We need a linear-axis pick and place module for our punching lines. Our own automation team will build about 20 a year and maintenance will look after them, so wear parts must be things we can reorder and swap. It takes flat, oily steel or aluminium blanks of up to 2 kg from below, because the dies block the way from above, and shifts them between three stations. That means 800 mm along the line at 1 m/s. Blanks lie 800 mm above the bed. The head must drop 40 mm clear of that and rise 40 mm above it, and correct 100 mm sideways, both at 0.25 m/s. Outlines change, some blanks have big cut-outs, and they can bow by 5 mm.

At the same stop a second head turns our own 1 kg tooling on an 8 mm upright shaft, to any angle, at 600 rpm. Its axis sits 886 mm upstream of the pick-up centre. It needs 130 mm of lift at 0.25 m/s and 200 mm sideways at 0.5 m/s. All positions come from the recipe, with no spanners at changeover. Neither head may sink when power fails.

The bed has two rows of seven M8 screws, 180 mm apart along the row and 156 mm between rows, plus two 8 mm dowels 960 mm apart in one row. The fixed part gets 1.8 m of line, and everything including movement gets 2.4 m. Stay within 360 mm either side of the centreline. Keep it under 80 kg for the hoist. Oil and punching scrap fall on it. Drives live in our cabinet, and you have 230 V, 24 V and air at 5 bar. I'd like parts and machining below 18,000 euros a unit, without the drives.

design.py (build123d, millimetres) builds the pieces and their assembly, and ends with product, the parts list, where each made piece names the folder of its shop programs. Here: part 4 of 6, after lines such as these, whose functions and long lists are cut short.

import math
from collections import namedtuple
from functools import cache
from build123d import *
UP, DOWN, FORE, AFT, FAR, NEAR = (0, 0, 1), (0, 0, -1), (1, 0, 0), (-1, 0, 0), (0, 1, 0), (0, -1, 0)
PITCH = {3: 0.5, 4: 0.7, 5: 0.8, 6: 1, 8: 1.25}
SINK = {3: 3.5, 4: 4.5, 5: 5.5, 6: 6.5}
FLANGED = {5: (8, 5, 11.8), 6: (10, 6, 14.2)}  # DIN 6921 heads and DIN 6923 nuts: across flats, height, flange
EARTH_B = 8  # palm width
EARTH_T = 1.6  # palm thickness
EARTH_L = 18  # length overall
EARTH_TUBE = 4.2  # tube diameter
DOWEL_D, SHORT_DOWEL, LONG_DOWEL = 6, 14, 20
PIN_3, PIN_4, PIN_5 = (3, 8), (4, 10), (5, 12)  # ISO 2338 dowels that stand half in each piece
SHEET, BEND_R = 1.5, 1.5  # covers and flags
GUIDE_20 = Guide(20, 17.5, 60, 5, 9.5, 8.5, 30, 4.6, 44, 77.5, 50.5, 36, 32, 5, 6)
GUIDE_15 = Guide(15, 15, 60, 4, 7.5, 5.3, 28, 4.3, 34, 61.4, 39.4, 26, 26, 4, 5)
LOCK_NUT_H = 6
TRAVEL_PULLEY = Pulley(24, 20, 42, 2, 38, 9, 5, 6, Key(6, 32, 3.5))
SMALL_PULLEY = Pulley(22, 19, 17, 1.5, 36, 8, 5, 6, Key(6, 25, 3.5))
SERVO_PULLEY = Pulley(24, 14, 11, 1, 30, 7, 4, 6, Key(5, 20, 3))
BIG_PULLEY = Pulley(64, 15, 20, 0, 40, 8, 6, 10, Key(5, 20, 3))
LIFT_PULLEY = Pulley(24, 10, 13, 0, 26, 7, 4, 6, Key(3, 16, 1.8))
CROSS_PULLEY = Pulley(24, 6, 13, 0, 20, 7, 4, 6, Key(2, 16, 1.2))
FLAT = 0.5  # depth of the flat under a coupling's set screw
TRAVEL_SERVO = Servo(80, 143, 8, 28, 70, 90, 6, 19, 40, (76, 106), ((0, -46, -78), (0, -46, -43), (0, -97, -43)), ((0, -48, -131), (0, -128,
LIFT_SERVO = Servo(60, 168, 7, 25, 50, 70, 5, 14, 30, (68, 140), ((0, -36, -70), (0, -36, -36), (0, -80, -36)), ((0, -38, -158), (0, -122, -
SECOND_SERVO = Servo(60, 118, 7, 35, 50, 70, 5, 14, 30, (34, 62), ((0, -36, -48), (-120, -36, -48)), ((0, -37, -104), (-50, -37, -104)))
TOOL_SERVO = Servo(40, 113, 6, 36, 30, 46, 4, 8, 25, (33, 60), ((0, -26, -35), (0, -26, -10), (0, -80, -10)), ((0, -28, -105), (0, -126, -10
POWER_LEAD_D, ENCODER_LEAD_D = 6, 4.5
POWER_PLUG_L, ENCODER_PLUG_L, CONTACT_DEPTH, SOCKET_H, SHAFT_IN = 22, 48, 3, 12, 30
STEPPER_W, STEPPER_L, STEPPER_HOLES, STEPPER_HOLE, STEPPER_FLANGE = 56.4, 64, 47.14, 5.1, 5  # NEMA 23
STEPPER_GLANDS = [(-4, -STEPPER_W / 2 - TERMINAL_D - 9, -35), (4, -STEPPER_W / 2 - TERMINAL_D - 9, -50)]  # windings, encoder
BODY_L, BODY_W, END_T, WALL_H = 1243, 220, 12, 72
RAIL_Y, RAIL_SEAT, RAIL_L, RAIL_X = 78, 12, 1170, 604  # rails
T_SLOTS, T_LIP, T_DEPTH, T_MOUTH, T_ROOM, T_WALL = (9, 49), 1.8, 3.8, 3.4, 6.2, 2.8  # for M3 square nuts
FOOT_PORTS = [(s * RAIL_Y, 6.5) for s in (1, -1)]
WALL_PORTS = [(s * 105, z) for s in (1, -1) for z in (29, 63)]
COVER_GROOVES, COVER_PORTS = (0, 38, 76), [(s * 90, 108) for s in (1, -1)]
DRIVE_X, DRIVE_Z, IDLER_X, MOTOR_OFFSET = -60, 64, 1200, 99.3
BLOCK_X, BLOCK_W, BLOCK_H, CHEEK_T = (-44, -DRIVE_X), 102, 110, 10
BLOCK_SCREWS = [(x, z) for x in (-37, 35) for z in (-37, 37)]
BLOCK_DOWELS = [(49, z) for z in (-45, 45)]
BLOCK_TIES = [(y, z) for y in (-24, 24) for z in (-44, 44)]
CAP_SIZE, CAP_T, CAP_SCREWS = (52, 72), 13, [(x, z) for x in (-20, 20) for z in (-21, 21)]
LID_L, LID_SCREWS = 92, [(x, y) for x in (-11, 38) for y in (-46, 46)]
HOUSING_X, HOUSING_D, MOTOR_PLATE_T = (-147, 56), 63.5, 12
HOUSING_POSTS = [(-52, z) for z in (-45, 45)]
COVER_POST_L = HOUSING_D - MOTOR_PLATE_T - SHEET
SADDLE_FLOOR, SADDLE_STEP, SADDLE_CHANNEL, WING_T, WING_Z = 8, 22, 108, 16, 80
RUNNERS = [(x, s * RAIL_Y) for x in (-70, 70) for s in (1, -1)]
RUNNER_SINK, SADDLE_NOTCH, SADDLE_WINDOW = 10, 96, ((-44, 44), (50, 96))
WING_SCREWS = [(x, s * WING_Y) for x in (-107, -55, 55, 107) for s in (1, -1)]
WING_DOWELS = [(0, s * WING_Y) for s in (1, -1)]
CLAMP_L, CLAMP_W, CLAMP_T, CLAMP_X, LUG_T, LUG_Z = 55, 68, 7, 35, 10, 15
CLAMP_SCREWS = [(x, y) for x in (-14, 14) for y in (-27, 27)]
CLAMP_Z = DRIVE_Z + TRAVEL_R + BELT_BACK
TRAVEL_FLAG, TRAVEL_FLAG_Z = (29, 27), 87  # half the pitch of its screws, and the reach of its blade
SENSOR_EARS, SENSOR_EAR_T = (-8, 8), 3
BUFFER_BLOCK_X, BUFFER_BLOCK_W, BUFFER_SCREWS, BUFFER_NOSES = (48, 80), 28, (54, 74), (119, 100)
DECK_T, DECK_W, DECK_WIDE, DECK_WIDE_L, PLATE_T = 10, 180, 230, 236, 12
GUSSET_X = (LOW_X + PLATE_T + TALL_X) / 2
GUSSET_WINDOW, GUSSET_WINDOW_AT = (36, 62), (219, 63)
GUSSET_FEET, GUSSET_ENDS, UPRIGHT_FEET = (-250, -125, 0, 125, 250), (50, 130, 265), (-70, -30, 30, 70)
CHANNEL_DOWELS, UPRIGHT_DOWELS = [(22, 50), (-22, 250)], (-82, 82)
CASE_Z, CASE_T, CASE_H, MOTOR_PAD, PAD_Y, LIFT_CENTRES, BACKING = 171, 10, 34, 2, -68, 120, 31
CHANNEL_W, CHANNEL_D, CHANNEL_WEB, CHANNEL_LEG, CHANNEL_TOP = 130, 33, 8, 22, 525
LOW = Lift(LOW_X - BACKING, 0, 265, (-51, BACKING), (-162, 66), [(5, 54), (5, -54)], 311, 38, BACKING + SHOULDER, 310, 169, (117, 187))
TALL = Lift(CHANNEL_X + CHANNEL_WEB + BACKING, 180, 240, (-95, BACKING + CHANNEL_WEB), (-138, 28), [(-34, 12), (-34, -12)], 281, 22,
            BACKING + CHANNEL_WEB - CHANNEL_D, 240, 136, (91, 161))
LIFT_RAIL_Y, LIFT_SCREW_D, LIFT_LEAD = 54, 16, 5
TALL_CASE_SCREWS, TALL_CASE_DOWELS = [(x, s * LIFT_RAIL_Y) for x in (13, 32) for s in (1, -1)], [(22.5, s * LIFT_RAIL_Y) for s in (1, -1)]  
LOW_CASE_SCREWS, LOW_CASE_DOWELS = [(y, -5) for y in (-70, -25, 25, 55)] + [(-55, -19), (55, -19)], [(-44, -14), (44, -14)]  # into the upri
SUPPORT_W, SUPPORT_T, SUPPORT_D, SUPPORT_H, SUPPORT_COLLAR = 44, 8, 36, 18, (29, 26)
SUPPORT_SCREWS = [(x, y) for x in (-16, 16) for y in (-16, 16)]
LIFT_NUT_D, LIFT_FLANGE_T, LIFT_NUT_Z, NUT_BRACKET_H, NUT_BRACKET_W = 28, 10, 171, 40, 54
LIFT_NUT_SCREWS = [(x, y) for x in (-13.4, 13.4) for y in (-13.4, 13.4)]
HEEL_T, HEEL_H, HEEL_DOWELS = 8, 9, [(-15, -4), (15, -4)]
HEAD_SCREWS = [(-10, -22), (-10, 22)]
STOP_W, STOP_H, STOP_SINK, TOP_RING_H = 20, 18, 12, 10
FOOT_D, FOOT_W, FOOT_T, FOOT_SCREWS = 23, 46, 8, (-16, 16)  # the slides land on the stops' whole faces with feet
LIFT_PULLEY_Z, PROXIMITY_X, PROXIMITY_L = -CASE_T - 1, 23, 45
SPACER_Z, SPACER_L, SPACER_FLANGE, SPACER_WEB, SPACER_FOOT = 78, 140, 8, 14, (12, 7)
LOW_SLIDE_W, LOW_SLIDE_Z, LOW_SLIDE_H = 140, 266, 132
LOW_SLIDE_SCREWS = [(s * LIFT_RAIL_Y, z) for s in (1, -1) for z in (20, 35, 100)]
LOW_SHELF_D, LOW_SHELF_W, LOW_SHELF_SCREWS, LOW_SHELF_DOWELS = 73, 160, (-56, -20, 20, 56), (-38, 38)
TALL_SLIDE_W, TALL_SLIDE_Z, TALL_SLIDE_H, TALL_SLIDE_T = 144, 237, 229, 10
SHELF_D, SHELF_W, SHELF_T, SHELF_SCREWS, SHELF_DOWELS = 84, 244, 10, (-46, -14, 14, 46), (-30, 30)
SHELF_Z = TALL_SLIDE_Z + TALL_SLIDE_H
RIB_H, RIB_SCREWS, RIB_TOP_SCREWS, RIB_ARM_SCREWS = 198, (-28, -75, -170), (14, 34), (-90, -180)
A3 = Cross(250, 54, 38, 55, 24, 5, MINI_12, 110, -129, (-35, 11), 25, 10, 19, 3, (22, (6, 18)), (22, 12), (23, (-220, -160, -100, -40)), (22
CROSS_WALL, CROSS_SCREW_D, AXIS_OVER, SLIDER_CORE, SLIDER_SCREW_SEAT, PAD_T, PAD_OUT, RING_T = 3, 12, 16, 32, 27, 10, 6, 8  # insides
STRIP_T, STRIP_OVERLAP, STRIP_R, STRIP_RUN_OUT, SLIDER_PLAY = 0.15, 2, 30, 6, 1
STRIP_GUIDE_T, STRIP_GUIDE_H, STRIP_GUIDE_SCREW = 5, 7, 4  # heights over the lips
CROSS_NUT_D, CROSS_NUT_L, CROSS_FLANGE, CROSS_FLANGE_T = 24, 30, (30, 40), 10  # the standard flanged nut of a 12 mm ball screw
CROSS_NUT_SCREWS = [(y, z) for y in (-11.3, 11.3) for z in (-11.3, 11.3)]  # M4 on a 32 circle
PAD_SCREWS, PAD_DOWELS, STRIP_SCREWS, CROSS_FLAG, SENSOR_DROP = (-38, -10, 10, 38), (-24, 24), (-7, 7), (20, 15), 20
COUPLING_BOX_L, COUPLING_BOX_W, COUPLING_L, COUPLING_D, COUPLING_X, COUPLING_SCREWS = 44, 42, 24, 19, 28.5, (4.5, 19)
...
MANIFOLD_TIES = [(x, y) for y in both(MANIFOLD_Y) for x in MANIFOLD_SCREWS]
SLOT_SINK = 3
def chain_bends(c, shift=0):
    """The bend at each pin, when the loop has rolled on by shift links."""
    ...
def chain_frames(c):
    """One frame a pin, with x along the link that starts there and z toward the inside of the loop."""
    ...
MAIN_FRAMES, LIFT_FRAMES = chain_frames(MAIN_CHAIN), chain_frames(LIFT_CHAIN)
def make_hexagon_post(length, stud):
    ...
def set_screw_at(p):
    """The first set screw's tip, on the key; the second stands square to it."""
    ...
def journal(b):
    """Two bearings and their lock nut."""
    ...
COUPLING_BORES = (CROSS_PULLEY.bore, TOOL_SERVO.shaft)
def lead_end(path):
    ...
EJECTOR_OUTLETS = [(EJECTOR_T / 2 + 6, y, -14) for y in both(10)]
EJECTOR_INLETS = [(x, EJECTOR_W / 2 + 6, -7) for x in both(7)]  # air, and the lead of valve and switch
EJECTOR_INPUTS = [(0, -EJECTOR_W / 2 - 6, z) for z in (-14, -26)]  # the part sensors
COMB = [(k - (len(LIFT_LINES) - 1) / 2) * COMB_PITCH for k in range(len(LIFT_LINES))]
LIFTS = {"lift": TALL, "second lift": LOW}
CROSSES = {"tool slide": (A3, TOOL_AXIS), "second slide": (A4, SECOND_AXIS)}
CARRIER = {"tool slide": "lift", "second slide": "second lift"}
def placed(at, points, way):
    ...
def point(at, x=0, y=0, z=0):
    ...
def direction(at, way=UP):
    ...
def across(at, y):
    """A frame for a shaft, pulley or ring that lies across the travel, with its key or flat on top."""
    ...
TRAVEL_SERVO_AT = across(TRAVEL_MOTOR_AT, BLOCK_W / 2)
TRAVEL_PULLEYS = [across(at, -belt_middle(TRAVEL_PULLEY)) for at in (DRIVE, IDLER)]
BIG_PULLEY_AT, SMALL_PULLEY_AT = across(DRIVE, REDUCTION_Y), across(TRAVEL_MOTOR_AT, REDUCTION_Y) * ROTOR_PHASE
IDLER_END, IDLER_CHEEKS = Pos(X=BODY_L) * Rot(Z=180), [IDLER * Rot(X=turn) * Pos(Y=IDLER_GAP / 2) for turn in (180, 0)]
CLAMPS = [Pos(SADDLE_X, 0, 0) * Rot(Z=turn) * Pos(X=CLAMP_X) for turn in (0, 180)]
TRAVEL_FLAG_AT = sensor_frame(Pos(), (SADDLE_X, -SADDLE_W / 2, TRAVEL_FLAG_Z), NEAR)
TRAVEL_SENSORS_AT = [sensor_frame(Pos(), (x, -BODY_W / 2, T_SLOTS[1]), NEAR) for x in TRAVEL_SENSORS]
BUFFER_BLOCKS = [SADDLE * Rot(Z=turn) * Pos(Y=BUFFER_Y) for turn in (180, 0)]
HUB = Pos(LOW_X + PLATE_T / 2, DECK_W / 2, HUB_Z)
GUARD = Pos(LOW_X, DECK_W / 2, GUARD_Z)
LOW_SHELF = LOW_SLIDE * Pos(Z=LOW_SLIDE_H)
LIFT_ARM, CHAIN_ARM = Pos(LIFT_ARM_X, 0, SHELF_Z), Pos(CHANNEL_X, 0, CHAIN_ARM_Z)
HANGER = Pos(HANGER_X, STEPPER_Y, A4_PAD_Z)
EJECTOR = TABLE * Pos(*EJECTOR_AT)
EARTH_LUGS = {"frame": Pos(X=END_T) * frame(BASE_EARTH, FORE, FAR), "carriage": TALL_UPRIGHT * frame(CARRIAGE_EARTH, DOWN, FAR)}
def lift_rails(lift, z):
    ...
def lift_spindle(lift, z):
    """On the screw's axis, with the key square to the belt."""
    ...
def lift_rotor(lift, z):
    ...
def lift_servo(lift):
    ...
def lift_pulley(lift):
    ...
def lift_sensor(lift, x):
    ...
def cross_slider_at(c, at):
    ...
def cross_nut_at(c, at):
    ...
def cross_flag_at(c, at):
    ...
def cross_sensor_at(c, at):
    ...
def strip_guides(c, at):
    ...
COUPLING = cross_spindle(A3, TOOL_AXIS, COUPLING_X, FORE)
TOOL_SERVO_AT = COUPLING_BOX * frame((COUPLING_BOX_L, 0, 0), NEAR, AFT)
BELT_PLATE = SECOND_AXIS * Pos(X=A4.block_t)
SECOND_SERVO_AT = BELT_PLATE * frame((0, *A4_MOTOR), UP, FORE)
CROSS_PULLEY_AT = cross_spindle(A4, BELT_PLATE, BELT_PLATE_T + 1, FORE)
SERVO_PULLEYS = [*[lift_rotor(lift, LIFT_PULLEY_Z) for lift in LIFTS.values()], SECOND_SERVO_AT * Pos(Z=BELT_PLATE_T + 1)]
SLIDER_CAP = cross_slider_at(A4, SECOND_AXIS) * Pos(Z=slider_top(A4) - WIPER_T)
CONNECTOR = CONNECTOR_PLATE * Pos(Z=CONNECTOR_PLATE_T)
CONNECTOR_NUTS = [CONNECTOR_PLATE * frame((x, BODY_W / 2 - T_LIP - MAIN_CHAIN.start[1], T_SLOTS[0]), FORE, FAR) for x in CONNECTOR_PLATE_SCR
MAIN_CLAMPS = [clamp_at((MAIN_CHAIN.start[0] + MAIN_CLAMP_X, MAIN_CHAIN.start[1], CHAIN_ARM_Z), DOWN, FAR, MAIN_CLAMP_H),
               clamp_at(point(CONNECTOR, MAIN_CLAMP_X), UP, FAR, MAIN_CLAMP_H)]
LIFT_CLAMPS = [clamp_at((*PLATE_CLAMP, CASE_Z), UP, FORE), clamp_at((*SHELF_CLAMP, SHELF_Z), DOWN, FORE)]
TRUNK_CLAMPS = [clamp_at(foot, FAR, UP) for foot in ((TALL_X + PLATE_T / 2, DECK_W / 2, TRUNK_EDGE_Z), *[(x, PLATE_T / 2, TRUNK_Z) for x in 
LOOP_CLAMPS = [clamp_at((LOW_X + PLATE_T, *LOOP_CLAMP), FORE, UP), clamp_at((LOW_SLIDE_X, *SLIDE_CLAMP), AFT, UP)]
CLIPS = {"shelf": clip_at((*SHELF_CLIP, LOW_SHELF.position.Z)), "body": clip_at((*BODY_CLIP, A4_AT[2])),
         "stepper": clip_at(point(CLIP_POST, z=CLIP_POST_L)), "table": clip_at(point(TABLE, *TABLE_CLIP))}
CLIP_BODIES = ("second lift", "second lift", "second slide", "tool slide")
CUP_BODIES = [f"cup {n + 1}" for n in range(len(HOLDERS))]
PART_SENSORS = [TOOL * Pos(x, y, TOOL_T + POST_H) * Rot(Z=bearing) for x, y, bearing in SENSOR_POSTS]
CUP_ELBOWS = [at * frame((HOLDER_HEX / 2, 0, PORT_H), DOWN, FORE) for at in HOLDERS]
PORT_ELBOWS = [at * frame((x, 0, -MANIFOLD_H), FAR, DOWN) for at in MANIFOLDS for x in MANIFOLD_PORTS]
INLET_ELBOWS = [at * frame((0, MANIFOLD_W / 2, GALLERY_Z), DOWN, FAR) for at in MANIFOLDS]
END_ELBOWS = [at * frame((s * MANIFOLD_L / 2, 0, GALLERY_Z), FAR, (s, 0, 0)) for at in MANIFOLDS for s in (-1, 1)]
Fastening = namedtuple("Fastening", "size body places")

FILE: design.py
FASTENINGS = {}  # all screws and set screws go in with medium thread-locking compound; heads and nuts on slots have flanges
PRESSED = {}  # the piece that holds each set of dowels
FASTENER_NAMES = {"ISO4762": "Cap screw", "ISO7380": "Button screw", "ISO10642": "Countersunk screw", "ISO4026": "Set screw",
                  "DIN6921": "Flange bolt", "DIN6923": "Flange nut", "ISO2338": "Dowel"}
CAP, BUTTON, FLAT_SCREW, SET, BOLT, HEX_NUT, DOWEL = (standard + " " for standard in FASTENER_NAMES)


def fasten(what, size, body, frames, points, way):
    """A set of like fasteners: they bear at points in each frame, with their heads toward way."""
    frames = frames if isinstance(frames, list) else [frames]
    FASTENINGS[what] = Fastening(size, body, [spot for at in frames for spot in placed(at, points, way)])


def dowel(what, pin, body, piece, at, points, way):
    """Pressed into piece, they stand half out of its face toward way."""
    fasten(what, f"{DOWEL}{pin[0]}x{pin[1]}", body, at, [tuple(Vector(p) - Vector(way) * pin[1] / 2) for p in points], way)
    PRESSED[what] = piece


def fasten_clamp(what, size, body, frames, lines, height=CABLE_CLAMP_H):
    fasten(what, CAP + size, body, frames, [(0, y, height) for y in clamp_screws(lines)], UP)


def fasten_rails(what, size, body, frames, g, length):
    fasten(what, CAP + size, body, frames, [(x, 0, g.height - g.sink) for x in rail_holes(g, length)], UP)


def fasten_pulley(what, body, at, p):
    x, y, z = set_screw_at(p)
    fasten(what, f"{SET}M{p.screw}x{p.screw_l}", body, at, [(x + p.screw_l, y, z)], FORE)
    fasten(what + " across", f"{SET}M{p.screw}x{p.screw_l}", body, at, [(0, p.bore / 2 + p.screw_l, z)], FAR)


def fasten_servo(what, size, body, at, s, plate=0):
    fasten(what, CAP + size, body, at, at_z(-s.flange, servo_holes(s)), DOWN)
    if plate:
        fasten(what + " nuts", f"{HEX_NUT}M{s.screw}", body, at, at_z(plate, servo_holes(s)), UP)


def fastener_places(size):
    return [at for f in FASTENINGS.values() if f.size == size for at in f.places]


def fastener_name(size):
    standard, numbers = size.split()
    return f"{FASTENER_NAMES[standard]} {numbers}"


def fastener_copies(what):
    size, before = FASTENINGS[what].size, list(FASTENINGS)[:list(FASTENINGS).index(what)]
    first = sum(len(FASTENINGS[k].places) for k in before if FASTENINGS[k].size == size)
    return [f"{fastener_name(size)}-{first + k + 1}" for k in range(len(FASTENINGS[what].places))]


TRAVEL_RAILS = [Pos(RAIL_X, y, RAIL_SEAT) for y in both(RAIL_Y)]
fasten_rails("travel rails", "M5x20", "frame", TRAVEL_RAILS, GUIDE_20, RAIL_L)
for end, at in (("drive", Pos()), ("idler", IDLER_END)):
    fasten(f"{end} end foot", CAP + "M5x20", "frame", at, at_x(SINK[5], FOOT_PORTS), AFT)
    fasten(f"{end} end walls", CAP + "M4x16", "frame", at, at_x(SINK[4], WALL_PORTS), AFT)
    fasten(f"{end} end cover", CAP + "M4x16", "frame", at, at_x(SINK[4], COVER_PORTS), AFT)
fasten("drive block", CAP + "M6x16", "frame", Pos(Z=DRIVE_Z), at_x(END_T - SINK[6], BLOCK_TIES), FORE)
dowel("cheek dowels", (DOWEL_D, SHORT_DOWEL), "frame", "Drive block-1", DRIVE, at_y(CHEEK_T + 1 - BLOCK_W / 2, BLOCK_DOWELS), NEAR)
dowel("motor plate dowels", (DOWEL_D, SHORT_DOWEL), "frame", "Drive block-1", DRIVE, at_y(BLOCK_W / 2 - 1, BLOCK_DOWELS), FAR)
fasten("motor plate", CAP + "M5x16", "frame", DRIVE, at_y(BLOCK_W / 2 + MOTOR_PLATE_T - SINK[5], BLOCK_SCREWS), FAR)
fasten("cheek", CAP + "M5x20", "frame", DRIVE, at_y(-BLOCK_W / 2, BLOCK_SCREWS), NEAR)
fasten("bearing cap", CAP + "M5x20", "frame", DRIVE, at_y(-BLOCK_W / 2 - CAP_T, CAP_SCREWS), NEAR)
fasten("lid", BUTTON + "M3x6", "frame", DRIVE, at_z(BLOCK_H / 2 + SHEET, LID_SCREWS), UP)
fasten("reduction cover", BUTTON + "M4x10", "frame", DRIVE, at_y(BLOCK_W / 2 + HOUSING_D, HOUSING_POSTS), FAR)
fasten("idler cheeks", CAP + "M5x16", "frame", IDLER_END, at_x(SINK[5], IDLER_TIES), AFT)
fasten_servo("travel servo", "M6x30", "frame", TRAVEL_SERVO_AT, TRAVEL_SERVO, MOTOR_PLATE_T)
fasten_pulley("drive pulley", "drive shaft", TRAVEL_PULLEYS[0], TRAVEL_PULLEY)
fasten_pulley("idler pulley", "idler", TRAVEL_PULLEYS[1], TRAVEL_PULLEY)
fasten_pulley("big pulley", "drive shaft", BIG_PULLEY_AT, BIG_PULLEY)
fasten_pulley("small pulley", "travel rotor", SMALL_PULLEY_AT, SMALL_PULLEY)
fasten("travel sensors", CAP + "M3x8", "frame", TRAVEL_SENSORS_AT, [(x, 0, SENSOR_EAR_T) for x in SENSOR_EARS], UP)
fasten("connector plate", CAP + "M3x10", "frame", CONNECTOR_NUTS, [(0, 0, T_LIP + UPSTAND[0])], UP)
fasten("connector", CAP + "M4x8", "frame", CONNECTOR, at_z(CONNECTOR_EAR, CONNECTOR_SCREWS), UP)

fasten("buffer blocks", CAP + "M6x16", "carriage", BUFFER_BLOCKS, [(x, 0, SADDLE_FLOOR) for x in BUFFER_SCREWS], UP)
fasten("saddle", CAP + "M5x45", "carriage", SADDLE, at_z(SADDLE_STEP - RUNNER_SINK, runner_holes(GUIDE_20, RUNNERS)), UP)
fasten("belt clamps", BOLT + "M5x20", "carriage", CLAMPS, at_z(CLAMP_Z + CLAMP_T, CLAMP_SCREWS), UP)
fasten("tension screw", CAP + "M6x45", "carriage", CLAMPS[0], [(LUG_T - CLAMP_L / 2, 0, CLAMP_Z + LUG_Z)], FORE)
fasten("tension nut", HEX_NUT + "M6", "carriage", CLAMPS[1], [(LUG_T - CLAMP_L / 2, 0, CLAMP_Z + LUG_Z)], FORE)
fasten("travel flag", BUTTON + "M4x8", "carriage", TRAVEL_FLAG_AT, [(x, 0, SHEET) for x in both(TRAVEL_FLAG[0])], UP)
dowel("deck dowels", (DOWEL_D, LONG_DOWEL), "carriage", "Saddle-1", DECK, at_z(-2, WING_DOWELS), UP)
fasten("deck", CAP + "M6x16", "carriage", DECK, at_z(DECK_T - SINK[6], WING_SCREWS), UP)
for side, at in (("low", LOW_UPRIGHT), ("tall", TALL_UPRIGHT)):
    dowel(f"{side} upright dowels", PIN_5, "carriage", f"{side.capitalize()} upright-1", at, [(PLATE_T / 2, y, 0) for y in UPRIGHT_DOWELS], DOWN)
fasten("under the deck", CAP + "M5x16", "carriage", DECK, at_z(SINK[5], DECK_SCREWS), DOWN)
fasten("low upright", CAP + "M5x16", "carriage", LOW_UPRIGHT, [(SINK[5], 0, z) for z in GUSSET_ENDS], AFT)
fasten("tall upright", CAP + "M5x16", "carriage", TALL_UPRIGHT, [(PLATE_T - SINK[5], 0, z) for z in GUSSET_ENDS], FORE)
dowel("channel dowels", PIN_5, "carriage", "Tall upright-1", TALL_UPRIGHT, at_x(PLATE_T, CHANNEL_DOWELS), FORE)
fasten("channel", CAP + "M8x16", "carriage", CHANNEL, at_x(CHANNEL_WEB, CHANNEL_TIES), FORE)
dowel("lift belt plate dowels", PIN_5, "carriage", "Lift channel-1", CHANNEL, CHANNEL_FOOT_PINS, DOWN)
fasten("lift belt plate", CAP + "M6x25", "carriage", lift_frame(TALL), at_z(-CASE_T, TALL_CASE_SCREWS), DOWN)
fasten("lift top block", CAP + "M5x20", "carriage", CHANNEL, at_x(SINK[5], CHANNEL_TOP_SCREWS), AFT)
dowel("second lift belt plate dowels", PIN_5, "carriage", "Low belt plate-1", lift_frame(LOW), at_x(BACKING, LOW_CASE_DOWELS), FORE)
fasten("second lift belt plate", CAP + "M5x16", "carriage", LOW_UPRIGHT, at_x(PLATE_T - SINK[5], on_upright(LOW_CASE_SCREWS)), FORE)
fasten("second lift top block", CAP + "M5x30", "carriage", LOW_UPRIGHT, at_x(PLATE_T, LOW_TOP_SCREWS), FORE)
fasten("head plate", CAP + "M4x25", "carriage", lift_frame(LOW), at_z(LOW.top, HEAD_SCREWS), DOWN)
fasten("chain arm", CAP + "M5x25", "carriage", TALL_UPRIGHT, at_x(0, TALL_ARM_SCREWS), AFT)
fasten("chain anchor", BUTTON + "M4x12", "carriage", TALL_UPRIGHT, at_x(-ANCHOR_T, ANCHOR_SCREWS), AFT)
fasten("chain guard", BUTTON + "M4x10", "carriage", GUARD, [(PLATE_T / 2, GUARD_T, z) for z in GUARD_SCREWS], FAR)
fasten("sensor box", CAP + "M4x20", "carriage", HUB, [(0, HUB_T, z) for z in HUB_SCREWS], FAR)
fasten("main chain start", CAP + "M4x12", "carriage", MAIN_FRAMES[0], [(-x, y, CHAIN_END_T - MAIN_CHAIN.height / 2 - MAIN_CHAIN.pad) for x, y in MAIN_CHAIN.holes], UP)
fasten("lift chain start", BUTTON + "M4x10", "carriage", LIFT_FRAMES[0], [(-x, y, CHAIN_END_T - LIFT_CHAIN.height / 2) for x, y in LIFT_CHAIN.holes], UP)
fasten("lift chain end", BUTTON + "M4x10", "lift", LIFT_FRAMES[-1], at_z(CHAIN_END_T - LIFT_CHAIN.height / 2, LIFT_CHAIN.holes), UP)

fasten_clamp("main clamp", "M4x30", "carriage", MAIN_CLAMPS[0], MAIN_LINES, MAIN_CLAMP_H)
fasten_clamp("fixed clamp", "M4x30", "frame", MAIN_CLAMPS[1], MAIN_LINES, MAIN_CLAMP_H)
fasten_clamp("plate clamp", "M4x20", "carriage", LIFT_CLAMPS[0], LIFT_LINES)
fasten_clamp("shelf clamp", "M4x20", "lift", LIFT_CLAMPS[1], LIFT_LINES)
fasten_clamp("edge clamp", "M4x20", "carriage", TRUNK_CLAMPS[0], TRUNK_LINES)
fasten_clamp("gusset clamps", "M4x20", "carriage", TRUNK_CLAMPS[1:], TRUNK_LINES)

fasten_clamp("loop clamp", "M4x20", "carriage", LOOP_CLAMPS[0], LOOP_LINES)
fasten_clamp("slide clamp", "M4x20", "second lift", LOOP_CLAMPS[1], LOOP_LINES)

for (name, at), body in zip(CLIPS.items(), CLIP_BODIES):
    fasten(f"{name} clip", BUTTON + "M4x10", body, at, [(CLIP_REACH, 0, 2 * CLIP_T)], UP)

for body, at in EARTH_LUGS.items():
    fasten(f"{body} earth", BUTTON + "M4x8", body, at, [(0, 0, EARTH_T)], UP)

for n, (axis, lift) in enumerate(LIFTS.items(), 1):
    at = lift_frame(lift)
    dowel(f"{axis} top block dowels", PIN_4, "carriage", f"Top block-{n}", at * Pos(Z=lift.top), at_x(BACKING, HEEL_DOWELS), FORE)
    fasten_rails(f"{axis} rails", "M4x20", "carriage", lift_rails(lift, lift.rail_z), GUIDE_15, lift.rail_l)
    fasten(f"{axis} support", CAP + "M4x16", "carriage", at, at_z(SUPPORT_T, SUPPORT_SCREWS), UP)
    fasten(f"{axis} stops", CAP + "M4x14", "carriage", at, at_z(STOP_H - STOP_SINK, lift.stops), UP)
    fasten(f"{axis} nut", CAP + "M5x20", axis, at, at_z(LIFT_NUT_Z - LIFT_FLANGE_T, LIFT_NUT_SCREWS), DOWN)
    fasten_servo(f"{axis} servo", "M5x25", "carriage", lift_servo(lift), LIFT_SERVO, MOTOR_PAD + CASE_T)
    fasten_pulley(f"{axis} screw pulley", f"{axis} screw", lift_pulley(lift), LIFT_PULLEY)
    fasten_pulley(f"{axis} servo pulley", f"{axis} rotor", lift_rotor(lift, LIFT_PULLEY_Z), SERVO_PULLEY)
    for k, (spot, way) in enumerate(pan_screws(lift)):
        fasten(f"{axis} pan {k + 1}", BUTTON + "M3x6", "carriage", at, [spot], way)

fasten("tall slide", CAP + "M4x14", "lift", TALL_SLIDE, at_x(TALL_SLIDE_T, TALL_RUNNER_SCREWS), FORE)
fasten("tall nut bracket", CAP + "M5x20", "lift", TALL_SLIDE, at_x(TALL_SLIDE_T, bracket_ties(TALL_SLIDE_Z)), FORE)
fasten("rib and cleats", CAP + "M5x16", "lift", TALL_SLIDE, at_x(SINK[5], TALL_RIB_SCREWS + TALL_CLEAT_SCREWS), AFT)
fasten("slide foot", CAP + "M4x12", "lift", TALL_SLIDE, [(TALL_SLIDE_T / 2, y, SINK[4] - FOOT_T) for y in FOOT_SCREWS], DOWN)
dowel("shelf dowels", PIN_4, "lift", "Tall slide-1", SHELF, [(TALL_SLIDE_T / 2, y, 0) for y in SHELF_DOWELS], UP)
fasten("shelf", CAP + "M5x16", "lift", SHELF, at_z(SHELF_T - SINK[5], SHELF_TIES), UP)
fasten("lift chain arm", CAP + "M5x16", "lift", LIFT_ARM, [(LIFT_ARM_T, 0, z) for z in RIB_ARM_SCREWS], FORE)
dowel("tool slide body dowels", PIN_4, "lift", "Shelf-1", SHELF, at_z(SHELF_T, SHELF_PINS), UP)
fasten("tool slide body", CAP + "M3x30", "lift", TOOL_AXIS, at_z(A3.ledge - SINK[3], cross_mounts(A3)), UP)
SPACERS = [lift_frame(LOW) * Pos(LOW.rail_x - GUIDE_15.top, y, SPACER_Z) for y in both(LIFT_RAIL_Y)]
fasten("spacers", CAP + "M4x12", "second lift", SPACERS, at_x(-SPACER_FLANGE, SPACER_SCREWS), AFT)
fasten("low slide", CAP + "M5x16", "second lift", LOW_SLIDE, at_x(SINK[5], LOW_SLIDE_SCREWS + bracket_ties(LOW_SLIDE_Z)), AFT)
dowel("low shelf dowels", PIN_4, "second lift", "Low slide-1", LOW_SHELF, [(PLATE_T / 2, y, 0) for y in LOW_SHELF_DOWELS], UP)
dowel("second slide body dowels", PIN_4, "second lift", "Low shelf-1", LOW_SHELF, at_z(PLATE_T, LOW_SHELF_PINS), UP)
fasten("low shelf", CAP + "M5x16", "second lift", LOW_SHELF, [(PLATE_T / 2, y, PLATE_T - SINK[5]) for y in LOW_SHELF_SCREWS], UP)
fasten("second slide body", CAP + "M5x14", "second lift", LOW_SHELF, at_z(SINK[5], LOW_SHELF_FEET), DOWN)

for axis, (c, at) in CROSSES.items():
    body, short, long = CARRIER[axis], *(("M3x12", "M3x25") if c is A3 else ("M4x16", "M4x40"))
    fasten_rails(f"{axis} rail", "M3x8" if c is A3 else "M3x12", body, at * Pos(-c.length / 2, 0, c.floor), c.guide, c.length - 4)
    fasten(f"{axis} slider", CAP + "M3x30", axis, cross_slider_at(c, at), at_z(SLIDER_SCREW_SEAT, runner_holes(c.guide, [(x, 0) for x in c.runners])), UP)
    for end, x, way in (("end", -c.length, AFT), ("block", 0, FORE)):
        dowel(f"{axis} {end} dowels", PIN_3, body, f"{axis.capitalize()} body-1", at, at_x(x, cross_dowels(c)), way)
    for k, guide in enumerate(strip_guides(c, at), 1):
        fasten(f"{axis} guide {k}", BUTTON + "M3x10", axis, guide, [(STRIP_GUIDE_T, y, STRIP_GUIDE_SCREW) for y in guide_screws(c)], FORE)
    fasten(f"{axis} nut", CAP + "M4x16", axis, cross_nut_at(c, at), at_x(CROSS_FLANGE_T, CROSS_NUT_SCREWS), FORE)
    fasten(f"{axis} end", CAP + short, body, at, at_x(SINK[c.screw] - c.length - c.end_t, cross_ports(c)), AFT)
    fasten(f"{axis} block", CAP + long, body, at, at_x(c.block_t - SINK[c.screw], cross_ports(c)), FORE)
    fasten(f"{axis} strip", BUTTON + "M3x8", body, at, at_z(c.height + STRIP_T + SHEET, strip_screws(c)), UP)
    fasten(f"{axis} sensor", CAP + "M3x6", body, cross_sensor_at(c, at), [(x, 0, SENSOR_EAR_T) for x in SENSOR_EARS], UP)
    fasten(f"{axis} flag", BUTTON + "M3x6", axis, cross_flag_at(c, at), [(x, 0, SHEET) for x in both(CROSS_FLAG[0])], UP)

fasten("coupling box", CAP + "M4x50", "lift", TOOL_AXIS, at_x(A3.block_t + COUPLING_BOX_L - SINK[4], COUPLING_BOX_SCREWS), FORE)
fasten_servo("tool servo", "M4x14", "lift", TOOL_SERVO_AT, TOOL_SERVO)
fasten("coupling", SET + "M4x6", "tool slide screw", COUPLING, [(d / 2 - FLAT + 6, 0, z) for d, z in zip(COUPLING_BORES, COUPLING_SCREWS)], FORE)
fasten("belt box plate", CAP + "M4x12", "second lift", BELT_PLATE, at_x(BELT_PLATE_T - SINK[4], BELT_PLATE_SCREWS), FORE)
fasten_servo("second servo", "M5x25", "second lift", SECOND_SERVO_AT, SECOND_SERVO, BELT_PLATE_T)
fasten_pulley("second screw pulley", "second slide screw", CROSS_PULLEY_AT, CROSS_PULLEY)
fasten_pulley("second servo pulley", "second slide rotor", SERVO_PULLEYS[2], SERVO_PULLEY)
fasten("belt box front", BUTTON + "M3x6", "second lift", BELT_PLATE, [(BELT_PLATE_T / 2, BELT_BOX_Y[0], z) for z in BELT_BOX_SCREWS], NEAR)
fasten("belt box back", BUTTON + "M3x6", "second lift", BELT_PLATE, [(BELT_PLATE_T / 2, BELT_BOX_Y[1], A4_MOTOR[1])], FAR)
fasten("slider cap", FLAT_SCREW + "M3x10", "second slide", SLIDER_CAP, at_z(WIPER_T, WIPER_SCREWS), UP)
fasten("hanger", CAP + "M4x14", "second slide", HANGER, at_z(HANGER_T, HANGER_SCREWS), UP)
fasten("stepper", CAP + "M4x10", "second slide", STEPPER, at_z(-STEPPER_FLANGE, [at for at in STEPPER_SCREWS if at != CLIP_CORNER]), DOWN)  # the clip's post is the fourth

dowel("table dowels", PIN_4, "tool slide", "Tool slider-1", TABLE, at_z(0, TABLE_DOWELS), UP)
dowel("riser dowels", RISER_PIN, "tool slide", "Tool riser-1", ADAPTER, at_z(-TOOL_RISER_H / 2, RISER_DOWELS), UP)  # right through, into table and adapter
fasten("table", CAP + "M4x16", "tool slide", TABLE, at_z(TABLE_T - SINK[4], TABLE_SCREWS), UP)
fasten("ejector", CAP + "M4x16", "tool slide", TABLE, at_z(TABLE_T - SINK[4], EJECTOR_TIES), UP)
fasten("adapter", CAP + "M6x50", "tool slide", ADAPTER, at_z(ADAPTER_T - SINK[6], RISER_SCREWS + PILLARS), UP)
fasten("standoffs", CAP + "M5x16", "tool slide", ADAPTER, at_z(SINK[5], STANDOFFS), DOWN)
fasten("tool plate", BUTTON + "M5x12", "tool slide", TOOL, at_z(TOOL_T - SLOT_SINK, STANDOFFS), UP)
fasten("posts", CAP + "M5x12", "tool slide", TOOL, at_z(0, POSTS), DOWN)
fasten("manifolds", FLAT_SCREW + "M4x12", "tool slide", TOOL, at_z(TOOL_T, MANIFOLD_TIES), UP)


# ---------------------------------------------------------------- cables and tubes

def route(*legs, radius=20):
    """Points and directions along straight runs with rounded corners; a leg is a body and its corners."""
    path = [(body, Vector(p)) for body, *points in legs for p in points]
    ways = [(b - a).normalized() for (_, a), (_, b) in zip(path, path[1:])]
    through = [[path[0][0], tuple(path[0][1]), tuple(ways[0])]]
    for k, (body, p) in enumerate(path[1:-1], 1):
        room = min((path[n][1] - p).length * (0.9 if n in (0, len(path) - 1) else 0.49) for n in (k - 1, k + 1))
        back = min(room, radius * math.tan(math.radians(ways[k - 1].get_angle(ways[k])) / 2))
        through += [[body, tuple(p + way * s), tuple(way)] for way, s in ((ways[k - 1], -back), (ways[k], back))[:1 + (back > 0.5)]]
    return through + [[path[-1][0], tuple(path[-1][1]), tuple(ways[-1])]]


def chain_bodies(c):
    name = "main" if c is MAIN_CHAIN else "lift"
    return ["carriage", *[f"{name} link {k + 1}" for k in range(c.links)], "frame" if c is MAIN_CHAIN else "lift"]


def in_chain(c, lane, backward=False):
    """Through every link, from the carriage's end of the chain."""
    frames, s = chain_frames(c), -1 if backward else 1
    spots = [(frames[0], -CHAIN_END_L / 4), *[(at, c.pitch / 2) for at in frames[:-1]], (frames[-1], CHAIN_END_L / 4)]
    return [[body, point(at, x, lane), direction(at, (s, 0, 0))] for body, (at, x) in zip(chain_bodies(c), spots)][::s]


def plug(at, path, length):
    """A point in front of a motor's plug, and its contacts."""
    return [point(at * lead_end(path), z=length + s) for s in (34, -CONTACT_DEPTH)]


def plugs(at, s):
    return plug(at, s.power_lead, POWER_PLUG_L), plug(at, s.encoder_lead, ENCODER_PLUG_L)


def cable(d, *stretches, finish="#55554f rubber"):
    return {"d": d, "finish": finish, "through": [spot for stretch in stretches for spot in stretch]}


def run(d, body, *points):
    return route((body, *points), radius=CABLE_BEND * d)


def rolling_loop(body, start, end, way, reach):
    """A U between the clamps or clips of two bodies, whose legs point along the stroke; its bend rolls on half as far as the axis moves."""
    start, end, way = Vector(start), Vector(end), Vector(way)
    width = end - start - way * (end - start).dot(way)
    return [[body, tuple(start + width / 2 + way * reach), tuple(width.normalized())]]


EARTH_WIRE, TUBE = "#6f8a3a rubber", "#8e8e84 plastic"
HANGING_LOOP, STEPPER_LOOP, EJECTOR_LOOP = 102, 92, 78  # from the fixed leg's end to the bottom of the U: its radius, half the stroke that shortens that leg, and some to spare


def in_clamp(at, lines, k, *along):
    """Points in a cable's groove, and in line with it."""
    return [point(at, x, lanes(lines)[k]) for x in along or (0,)]


def in_clip(name, k, y):
    """A motor's encoder cable, which has an odd number, lies next to the face."""
    x, middle, face = point(CLIPS[name], z=CLIP_T)
    return (x, middle + y, face - (ENCODER_D + POWER_D / 2, ENCODER_D / 2)[k % 2])


def from_host(k, *points):
    """From the connector through the main chain and both its clamps."""
    d, half = MAIN_LINES[k], CABLE_CLAMP_W / 2
    return (run(d, "frame", *in_clamp(MAIN_CLAMPS[1], MAIN_LINES, k, CONNECTOR_X + CONTACT_DEPTH - MAIN_CLAMP_X, -half)) + in_chain(MAIN_CHAIN, lanes(MAIN_LINES)[k], backward=True)
            + run(d, "carriage", *in_clamp(MAIN_CLAMPS[0], MAIN_LINES, k, half), *points))


def past_clamp(k, x):
    return in_clamp(MAIN_CLAMPS[0], MAIN_LINES, k, -x)[0]


def to_lift(k, *points):
    """Over the tall belt plate, through the lift chain, under the rib and up its far side to the shelf."""
    d, lane = LIFT_LINES[k], lanes(LIFT_LINES)[k]
    turn, (x, _, z), (up, shelf_y, shelf_z) = past_clamp(k, 44 + lane), *[in_clamp(at, LIFT_LINES, k)[0] for at in LIFT_CLAMPS]
    first, last = (point(at, s * TIE_X, COMB[k], COMB_TOP + d / 2) for at, s in ((LIFT_FRAMES[0], -1), (LIFT_FRAMES[-1], 1)))
    under, behind = SHELF_Z - RIB_H - 32, shelf_y - 29
    return (from_host(k, turn, (turn[0], 45 - lane, z), (x, 45 - lane, z), (x, first[1], z), (*first[:2], z - 6), first) + in_chain(LIFT_CHAIN, COMB[k])
            + run(d, "lift", last, (*last[:2], under), (up, -40, under + 12), (up, behind, under + 12), (up, behind, shelf_z), *points))


def along_gusset(k, *points):
    """Back over the chain arm, past the lift's servo and the tall upright, and along the gusset's far side."""
    n, lane = len(MAIN_LINES) - len(TRUNK_LINES) + k, lanes(TRUNK_LINES)[k]
    turn, z, (x, y, high) = past_clamp(n, 38), TRUNK_EDGE_Z + lane - lanes(TRUNK_LINES)[0], in_clamp(TRUNK_CLAMPS[0], TRUNK_LINES, k)[0]
    low = in_clamp(TRUNK_CLAMPS[1], TRUNK_LINES, k)[0]
    return from_host(n, turn, (*turn[:2], z), (930, turn[1], z), (x + 72, y + 47, high), (x + 30, y, high), (x - 30, y, high), (low[0] + 30, *low[1:]), *points)


def on_gusset(k, x, y=0, z=0):
    _, face, height = in_clamp(TRUNK_CLAMPS[1], TRUNK_LINES, k)[0]
    return (x, face + y, height + z)


def through_window(k, *points):
    x = GUSSET_X - GUSSET_WINDOW_AT[0] - 4
    return along_gusset(k, on_gusset(k, 330), on_gusset(k, x, 0, 12), on_gusset(k, x, -80, 12), *points)


def to_second_lift(k, *points):
    """The hanging loop beside the low upright, from its clamp to the slide's."""
    d, lane = LOOP_LINES[k], lanes(LOOP_LINES)[k]
    (x0, _, z0), (x1, _, z1) = (in_clamp(at, LOOP_LINES, k)[0] for at in LOOP_CLAMPS)
    y, drop = LOOP_CLAMP[0] + 45 + lane, 38 + lane
    start, end, down = (x0, y, z0 - drop), (x1, y, z1 - drop), [(x0, y, z0), (x0, y, z0 - drop)]
    if k < len(LOOP_LINES) - 1:
        fixed = along_gusset(k + 2, on_gusset(k + 2, 300 + lane), (250 + lane, 40, z0), (x0, 40, z0), *down)
    else:
        port = to_sensor_box(0)
        fixed = run(d, "carriage", *port[::-1], (x0, *port[0][1:]), (x0, 50, port[0][2]), (x0, 50, z0), *down)
    return fixed + rolling_loop("carriage", start, end, DOWN, HANGING_LOOP) + run(d, "second lift", end, (x1, y, z1), *points)


def on_slide(k, y):
    x, _, z = in_clamp(LOOP_CLAMPS[1], LOOP_LINES, k)[0]
    return (x, y, z)


def to_stepper(k):
    """A level loop under the second slide, from the shelf's clip to the stepper's."""
    gland = point(STEPPER, *STEPPER_GLANDS[k])
    start, end, turn = in_clip("shelf", k, CLIP_W / 2), in_clip("stepper", k, CLIP_W / 2), gland[1] - (36, 20)[k]
    return (to_second_lift(k, on_slide(k, 26), in_clip("shelf", k, 26 - SHELF_CLIP[1]), start) + rolling_loop("second slide", start, end, FAR, STEPPER_LOOP)
            + run(LOOP_LINES[k], "second slide", end, (end[0], turn, end[2]), (gland[0], turn, gland[2]), gland))


def to_second_servo(k, mouth):
    """Under the second slide, over the lead of the lift's servo, and up into the plug."""
    x, y, z = mouth[0]
    across_lead, out = in_clip("body", k, -32), x + 50 + 8 * (k - 2)
    return to_second_lift(k, on_slide(k, -70), in_clip("body", k, 34), across_lead, (out, *across_lead[1:]), (out, y, z), *mouth)


def past_standoffs(start, end):
    """The corner that takes a tube round a standoff in its way."""
    start, end = Vector(start), Vector(end)
    for x, y in STANDOFFS:
        post, way = Vector(*point(TOOL, x, y)[:2], start.Z), (end - start).normalized()
        along = (post - start).dot(way)
        aside = start + way * along - post
        if 0 < along < (end - start).length and aside.length < STANDOFF_D:
            return [tuple(post + aside.normalized() * (STANDOFF_D + 2))]
    return []


def vacuum_tubes():
    """Each cup to a port of the manifold on its side, and the ejector to both manifolds. A cup's tube slides in its grommet."""
    def mouth(at, s=0):
        return point(at, ELBOW_REACH + s, 0, ELBOW_H)

    by_side = sorted(zip(CUP_BODIES, CUP_ELBOWS), key=lambda cup: cup[1].position.Y)
    tubes, plate = [], TOOL.position.Z
    for side in (0, 1):
        ports = sorted(PORT_ELBOWS[6 * side:6 * side + 6] + END_ELBOWS[2 * side:2 * side + 2], key=lambda at: at.position.X)
        for (body, cup), port in zip(sorted(by_side[8 * side:8 * side + 8], key=lambda cup: mouth(cup[1])[0]), ports):
            below = (*mouth(cup)[:2], mouth(port)[2])
            tubes.append(route((body, mouth(cup)), ("tool slide", below, *past_standoffs(below, mouth(port, 22)), mouth(port, 22), mouth(port)), radius=12))
        outlet, inlet = point(EJECTOR, *EJECTOR_OUTLETS[side]), mouth(INLET_ELBOWS[side])
        x = TOOL.position.X + ADAPTER_W / 2 + 8
        tubes.append(route(("tool slide", outlet, (x, *outlet[1:]), (x, outlet[1], plate - 75), (inlet[0], inlet[1] / 2, plate - 75), (*inlet[:2], plate - 75), inlet), radius=12))
    return [cable(TUBE_D, through, finish=TUBE) for through in tubes]


def on_shelf(k, y):
    x, _, z = in_clamp(LIFT_CLAMPS[1], LIFT_LINES, k)[0]
    return (x, y, z)


def to_ejector(k, inlet):
    """An upright loop beside the tool slide, from the shelf to the table's clip."""
    d, mouth = LIFT_LINES[k], point(EJECTOR, *inlet)
    x, y, z = point(CLIPS["table"], both(d / 2)[k - 3], -CLIP_W / 2, CLIP_T + CLIP_D / 2)
    start, end = (x, 104, SHELF_Z - 26), (x, y, z)
    return (to_lift(k, on_shelf(k, 62), (x, 92, start[2]), start) + rolling_loop("lift", start, end, FAR, EJECTOR_LOOP)
            + run(d, "tool slide", end, (x, y - 20, z), (mouth[0], mouth[1] + 10, mouth[2]), mouth))


def part_sensor_lead(k):
    head, (x, y, z), end = point(PART_SENSORS[k], *((0, 5.5), (-10.5, 0))[k], 32), point(TOOL, *SENSOR_LEAD_HOLES[k], -88), point(EJECTOR, *EJECTOR_INPUTS[k])
    near = -ADAPTER_W / 2 - 8
    return route(("tool slide", head, (x, y, head[2]), (x, y, z + 20 * k), (x, near, z + 20 * k), (end[0] + 8 * k, near, z + 20 * k), (end[0], near, end[2]), end), radius=9)


def to_sensor_box(port):
    return [point(HUB, -20, HUB_T + 7 + s, HUB_PORTS[port]) for s in (20, 0)]

def all_cables():
    lift_power, lift_encoder = plugs(lift_servo(TALL), LIFT_SERVO)
    low_power, low_encoder = plugs(lift_servo(LOW), LIFT_SERVO)
    tool_power, tool_encoder = plugs(TOOL_SERVO_AT, TOOL_SERVO)
    second_power, second_encoder = plugs(SECOND_SERVO_AT, SECOND_SERVO)
    tool_home, second_home = (point(cross_sensor_at(c, at), -3.5, -3, 11) for c, at in CROSSES.values())
    tall_home, low_home = (point(lift_sensor(lift, PROXIMITY_X + PROXIMITY_L)) for lift in LIFTS.values())
    base_earth, earth = (point(at, EARTH_L - EARTH_B / 2, 0, EARTH_TUBE / 2) for at in EARTH_LUGS.values())
    earth_turn, earth_pole = past_clamp(14, 38), point(CONNECTOR, CONNECTOR_X + CONNECTOR_L - 8, -CONNECTOR_W / 2, CONNECTOR_H - 6)
    box, tall_port, low_port = (to_sensor_box(port) for port in (3, 2, 1))
    return [
        cable(SENSOR_D, to_lift(0, on_shelf(0, 134), (tool_home[0], *on_shelf(0, 134)[1:]), (tool_home[0], 134, tool_home[2]), tool_home)),
        cable(POWER_D, to_lift(1, on_shelf(1, 150), (tool_power[0][0], 150, tool_power[0][2]), *tool_power)),
        cable(ENCODER_D, to_lift(2, on_shelf(2, 130), (870, 250, tool_encoder[0][2]), *tool_encoder)),
        cable(AIR_D, to_ejector(3, EJECTOR_INLETS[0]), finish=TUBE),
        cable(EJECTOR_D, to_ejector(4, EJECTOR_INLETS[1])),
        cable(BRAKED_D, from_host(5, past_clamp(5, 80), (past_clamp(5, 80)[0], *lift_power[0][1:]), lift_power[1])),
        cable(ENCODER_D, from_host(6, past_clamp(6, 95), (past_clamp(6, 95)[0], *lift_encoder[0][1:]), lift_encoder[1])),
        cable(BRAKED_D, through_window(0, (180, *low_power[0][1:]), *low_power)),
        cable(ENCODER_D, through_window(1, (235, -200, 240), (160, *low_encoder[0][1:]), *low_encoder)),
        *[cable(LOOP_LINES[k], to_stepper(k)) for k in (0, 1)],
        cable(POWER_D, to_second_servo(2, second_power)),
        cable(ENCODER_D, to_second_servo(3, second_encoder)),
        cable(BOX_D, along_gusset(6, on_gusset(6, 320), (262, 60, box[0][2]), (225, *box[0][1:]), *box)),
        cable(SENSOR_D, run(SENSOR_D, "carriage", tall_home, (680, *tall_home[1:]), on_gusset(7, 620), on_gusset(7, 330), (272, 60, tall_port[0][2]), (215, *tall_port[0][1:]), *tall_port)),
        cable(SENSOR_D, run(SENSOR_D, "carriage", low_home, (206, *low_home[1:]), (206, low_home[1], low_port[0][2]), (190, *low_port[0][1:]), *low_port)),
        cable(SENSOR_D, to_second_lift(4, on_slide(4, 36), (52, 36, 386), (52, 95, 386), (87, 115, 386), (87, 115, second_home[2]), second_home)),
        cable(EARTH_D, from_host(14, earth_turn, *at_z(earth[2] - 18, [earth_turn[:2], (930, earth_turn[1]), (802, 144), earth[:2]]), earth), finish=EARTH_WIRE),
        cable(EARTH_D, run(EARTH_D, "frame", base_earth, (earth_pole[0], 118, base_earth[2]), earth_pole), finish=EARTH_WIRE),
        *[cable(SENSOR_D, part_sensor_lead(k)) for k in (0, 1)],
        *[cable(SENSOR_D, route(("frame", point(at, 0, -7, 7), point(at, 0, -T_SLOTS[1], 7)))) for at in TRAVEL_SENSORS_AT],
        *[cable(d, route(("frame", *[point(TRAVEL_SERVO_AT, *p) for p in path]), radius=18), finish="#8e8e84 rubber")
          for d, path in ((POWER_LEAD_D, TRAVEL_SERVO.power_lead), (ENCODER_LEAD_D, TRAVEL_SERVO.encoder_lead))],
        *vacuum_tubes(),
    ]


def chain_joints(c):
    """Each link hangs on its neighbour toward the end that moves less."""
    bodies = chain_bodies(c)
    pins = list(zip(bodies, bodies[1:], chain_frames(c), chain_bends(c)))
    tree = [(b, a, at, bend, FAR) for a, b, at, bend in pins[:0:-1]] if c is MAIN_CHAIN else [(*pin, NEAR) for pin in pins[:-1]]
    return [{**hinge(moves, on, at, direction(at, way)), "range": [-bend - c.play, CHAIN_BEND - bend + c.play], "limp": True} for on, moves, at, bend, way in tree]


def travel_show(*stations):
    rolling = range(int(MAIN_CHAIN.loop) - 1, MAIN_CHAIN.links)
    links, drawn = chain_bodies(MAIN_CHAIN), chain_bends(MAIN_CHAIN)
    return [{"move": {"travel": n * MAIN_CHAIN.pitch, **{links[k]: chain_bends(MAIN_CHAIN, n / 2)[k] - drawn[k] for k in rolling}}, "seconds": 0.11, "steady": True} for n in stations]


# ---------------------------------------------------------------- product

AL, EXTRUDED, AL_SHEET = "aluminium 6061-T6", "aluminium 6063-T6", "aluminium 5052-H32"
SHAFT_STEEL, STRIP_STEEL, ACETAL = "steel C45", "stainless spring steel 301", "acetal (POM)"
ANODISED, PAINTED, STEEL, FASTENER_STEEL, PLASTIC = "#8e8e84 anodised aluminium", "#86867c paint", "#8a8a84 steel", "#5c5c56 steel", "#84847a plastic"
ABSORBER = "hydraulic shock absorber M20 x 1.5, 15 stroke, 58 J, self-compensating, spring return"
COMPENSATOR = "sprung level compensator M12 x 1, non-rotating, 8 stroke, 2 to 4 N, side port M5"


def made(material, finish, *names):
    return {name: {"folder": name.lower().replace(" ", "_"), "material": material, "finish": finish} for name in names}


def bought(what, material, finish, grams, *threads, **more):
    return {"bought": what, "material": material, "finish": finish, "grams": grams, **({"threads": list(threads)} if threads else {}), **more}


def thread(male, d, start, way, length, pitch=None):
    return {"male": male, "d": d, "pitch": pitch or PITCH[d], "from": start, "to": tuple(Vector(start) + Vector(way) * length)}


def motor_pieces(name, what, grams, shaft_grams, *threads):
    return {name: bought(what, "steel", PAINTED, grams - shaft_grams, *threads), name + " shaft": bought(what, "steel", STEEL, shaft_grams)}


def bearing_pieces(name, what, grams):
    return {f"{name} {side} ring": {"bought": what} if what.startswith("BEARING") else bought(what, "bearing steel", STEEL, share * grams)
            for side, share in (("inner", 0.3), ("outer", 0.7))}


def pulley_piece(p, width, grams, material="aluminium"):
    x, _, z = set_screw_at(p)
    return bought(f"timing pulley HTD 5M, {p.teeth} teeth, {width} mm belt, bore {p.bore} with keyway, {'two flanges' if p.flange else 'no flange'}", material, material, grams,
                  thread(False, p.screw, (x + 0.2, 0, z), FORE, p.hub_d / 2 - x - 0.2), thread(False, p.screw, (0, p.bore / 2, z), FAR, (p.hub_d - p.bore) / 2))


def key_piece(p, grams):
    return bought(f"parallel key DIN6885 A {p.key.width} x {p.key.width} x {p.key.length}", "steel C45", STEEL, grams)


def post_piece(length, stud, grams):
    return bought(f"male-female hexagon standoff M4 x {length:g} + {stud}", "brass", "nickel", grams, thread(True, 4, (0, 0, 0), DOWN, stud), thread(False, 4, (0, 0, length), DOWN, 10))


def fastener_piece(size):
    standard, numbers = size.split()
    if standard.startswith("ISO"):
        return {"bought": size, "finish": FASTENER_STEEL}
    m, *length = (int(n) for n in numbers.strip("M").split("x"))
    if length:
        return bought(f"hex flange bolt {size}, class 8.8", "steel", FASTENER_STEEL, 4.5, thread(True, m, (0, 0, 0), DOWN, *length))
    return bought(f"serrated flange nut {size}, class 8", "steel", FASTENER_STEEL, m / 2, thread(False, m, (0, 0, 0), UP, FLANGED[m][1]))


def belt_piece(what, grams):
    return bought("timing belt HTD 5M, " + what, "rubber", "black rubber", grams, flexible=True)


def rail_piece(size, length, grams_per_metre):
    return bought(f"profile rail {size}, {length} long", "bearing steel", STEEL, round(grams_per_metre * length / 1000))


def runner_piece(size, g, grams):
    return bought(f"ball carriage for profile rail {size}", "bearing steel", STEEL, grams, *[thread(False, g.thread, p, DOWN, g.deep) for p in at_z(g.top, runner_holes(g, [(0, 0)]))])


def screw_pieces(name, what, fixed, grams, nut_grams):
    what = f"ball screw and nut {what}, ends machined to order"
    return {name + " screw": bought(what, "bearing steel", STEEL, grams, thread(True, fixed.bore, (0, 0, -journal(fixed)), UP, LOCK_NUT_H + 2.5, 1)),
            name + " nut": bought(what, "bearing steel", STEEL, nut_grams)}


def chain_pieces(name, c, grams, start, end):
    size = f"{c.width} x {c.height}, pitch {c.pitch}"
    return {f"{name} {piece}": bought(f"cable chain {what} {size}", "PA6-GF30", PLASTIC, grams)
            for piece, what in (("link", "link"), ("start", f"end link with {start}"), ("end", f"end link with {end}"))}


def copies(name, *numbers):
    return [f"{name}-{n}" for n in numbers or (1,)]


def upto(name, count):
    return copies(name, *range(1, count + 1))


def one(*names):
    return [f"{name}-1" for name in names]


def rings(name, *numbers):
    return copies(name + " inner ring", *numbers) + copies(name + " outer ring", *numbers)


def put(names, way=None, travel=0):
    return {"put": names, **({"from": way, "travel": travel} if way else {})}


def drive_in(*sets, room=10):
    """One step for each set of fasteners, along their own axis; a pulley's second set screw follows its first."""
    def length(f):
        return int((f.size + "x8").split("x")[1])
    sets = [name for what in sets for name in (what, what + " across") if name in FASTENINGS]
    return [put(fastener_copies(what), direction(FASTENINGS[what].places[0]), length(FASTENINGS[what]) + room) for what in sets]


def group(name, *steps):
    return {"group": name, "steps": list(steps)}


def lay(names, how):
    """Chain links and circlips are sprung into place ("opened"), as is a belt's loop round a loose pulley; the open belt is threaded, and ties are tied."""
    return {"put": names, "in_place": how}


def keyed_servo(name, n, key, key_way):
    return group(f"{name} {n}".lower(), put(copies(name, n) + copies(name + " shaft", n)), put(key, key_way, 10))


def belt_steps(name, pulley, belt, way):
    """The belt is hung round the motor's flanged pulley, and both slide on together: the pulley onto its shaft, the belt onto the flangeless one."""
    return [group(name, put(pulley), lay(belt, "opened")), put([f"@{name}"], way, 40)]


def clamp_steps(name, n, at, what):
    """The first half goes under the cables, the second on top."""
    return [put(copies(f"{name} cable clamp", *[2 * k - half for k in n]), direction(at), 20) for half in (1, 0)] + drive_in(what)


def lift_steps(axis, n, side, outward, inward):
    """Rails and runners go on the carriage; screw, servo and belt are built on their plate, which then slides into place. Dowels set both bearings in line."""
    piece, lift = axis.capitalize(), LIFTS[axis]
    key_way, pins = direction(lift_spindle(lift, 0), FORE), drive_in(f"{axis} belt plate dowels")
    return [
        put(copies("Sensor nut", 2 * n - 1), outward, 10), put(copies("Proximity sensor", n), inward, 60), put(copies("Sensor nut", 2 * n), inward, 30),
        put(copies(piece + " rail", 1, 2), outward, 60), *drive_in(f"{axis} rails"),
        put(copies("Lift runner", 4 * n - 3, 4 * n - 2), UP, 330), put(copies("Lift runner", 4 * n - 1, 4 * n), UP, 260),
        group(f"{axis} head", put(copies("Top block", n)), put(copies("Top ring", n), DOWN, 20), *drive_in(f"{axis} top block dowels"),
              *([put(one("Head plate"), UP, 20), *drive_in("head plate")] if lift is LOW else [])),
        group(f"{axis} drive", put(one(piece + " screw", piece + " nut")), put(one(side + " nut bracket"), UP, 170), *drive_in(f"{axis} nut"),
              put(rings("Top bearing", n), UP, 20), lay(copies("Top circlip", n), "opened"),
              put(copies("Screw support", n), DOWN, 70), put(rings("Lift bearing", 2 * n - 1), DOWN, 60), put(rings("Lift bearing", 2 * n), DOWN, 50),
              put(copies("Lift lock nut", n), DOWN, 40), put(one(side + " belt plate"), DOWN, 70), *drive_in(f"{axis} support", room=30), *pins * (lift is LOW),
              put(copies("Lift stop", 2 * n - 1, 2 * n), UP, 30), *drive_in(f"{axis} stops"), put([f"@{axis} head"], UP, 40),
              put(copies("Lift key", n), key_way, 10), put(copies("Lift pulley", n), DOWN, 30), *drive_in(f"{axis} screw pulley"),
              keyed_servo("Lift servo", n, copies("Servo key", n), key_way), put([f"@lift servo {n}"], UP, 60), *drive_in(f"{axis} servo", f"{axis} servo nuts"),
              *belt_steps(f"{axis} belt", copies("Servo pulley", n), copies("Lift belt", n), DOWN), *drive_in(f"{axis} servo pulley")),
        put([f"@{axis} drive"], outward, 200), *pins * (lift is TALL), *drive_in(f"{axis} belt plate", room=50 if lift is LOW else 10), *drive_in(f"{axis} top block"),
        put(one(side + " belt pan"), DOWN, 50), *drive_in(*[f"{axis} pan {k}" for k in (1, 2, 3)]),
    ]


def cross_steps(axis, n, drive_end, far_end):
    """A cross slide on its body: rail, slider, screw, both ends, the strip and the home sensor."""
    piece, slider, length = axis.capitalize(), axis.capitalize() + "r", CROSSES[axis][0].length
    guide = piece.split()[0] + " strip guide"
    return [
        put(one(piece + " rail"), UP, 80), *drive_in(f"{axis} rail"),
        group(f"{axis}r", put(one(slider)), put(copies(piece + " runner", 1, 2), DOWN, 20), *drive_in(f"{axis} slider"), put(copies("Glide tape", n), UP, 10)),
        put([f"@{axis}r"], far_end, length), put(one(piece + " screw", piece + " nut"), drive_end, length + 70), *drive_in(f"{axis} nut"),
        put(rings("End bearing", n), far_end, 15), lay(copies("End circlip", n), "opened"), *drive_in(f"{axis} end dowels", f"{axis} block dowels"),
        group(f"{axis} far end", put(one(piece + " end")), put(copies("Slide ring", 2 * n - 1), drive_end, 15)),
        put([f"@{axis} far end"], far_end, 30), *drive_in(f"{axis} end"),
        group(f"{axis} drive end", put(one(piece + " block")), put(copies("Slide ring", 2 * n), far_end, 15)),
        put([f"@{axis} drive end"], drive_end, 90), *drive_in(f"{axis} block"), put(copies("Bearing shim", n), drive_end, 50),
        put(rings("Slide bearing", 2 * n - 1), drive_end, 50), put(rings("Slide bearing", 2 * n), drive_end, 45), put(copies("Slide lock nut", n), drive_end, 35),
        put(one(piece + " strip"), UP, 30), put(upto(guide, 2), UP, 20), *drive_in(f"{axis} guide 1", f"{axis} guide 2"),
        put(copies("Strip clamp", 2 * n - 1, 2 * n), UP, 20), *drive_in(f"{axis} strip"),
        put(copies("Slot sensor", 3 + n) + copies("Slide flag", n), direction(CROSSES[axis][1], FAR), 20), *drive_in(f"{axis} sensor", f"{axis} flag"),
    ]


def chain_steps(name, c):
    return [lay(copies(f"{name} link", *range(first, c.links + 1, 2)), "opened") for first in (1, 2)]


def hinge(name, on, at, way):
    return {"name": name, "type": "hinge", "on": on, "moves": name, "at": point(at), "axis": way}


def slide(name, on, moves, at, way, stroke):
    return {"name": name, "type": "slide", "on": on, "moves": moves, "at": point(at), "axis": way, "range": stroke}


def stops(joint, stroke, *pairs):
    return [{"joint": joint, "at": at, "between": pair} for at, pair in zip(stroke, pairs)]


if __name__ == "__main__":
    assembly = Compound(children=[
        # A1
        Pos(X=END_T) * make_base_profile(),  # Base profile-1
        Pos() * make_top_cover(),  # Top cover-1
        Pos() * make_drive_end_plate(),  # Drive end plate-1
        IDLER_END * make_idler_end_plate(),  # Idler end plate-1
        DRIVE * make_drive_block(),  # Drive block-1
        DRIVE * Pos(Y=-BLOCK_W / 2) * make_drive_cheek(),  # Drive cheek-1
        DRIVE * Pos(Y=-BLOCK_W / 2) * make_bearing_cap(),  # Bearing cap-1
        DRIVE * Pos(Z=BLOCK_H / 2) * make_drive_lid(),  # Drive lid-1
        DRIVE * Pos(Y=BLOCK_W / 2) * make_motor_plate(),  # Motor plate-1
        DRIVE * frame((0, BLOCK_W / 2 + HOUSING_D, 0), FORE, NEAR) * make_reduction_cover(),  # Reduction cover-1
        *[at * make_hexagon_post(COVER_POST_L, 8) for at in placed(DRIVE, at_y(BLOCK_W / 2 + MOTOR_PLATE_T, HOUSING_POSTS), FAR)],  # Cover post
        across(DRIVE, 0) * make_drive_shaft(),  # Drive shaft-1
        across(IDLER, 0) * make_idler_shaft(),  # Idler shaft-1
        *[at * make_idler_cheek() for at in IDLER_CHEEKS],  # Idler cheek
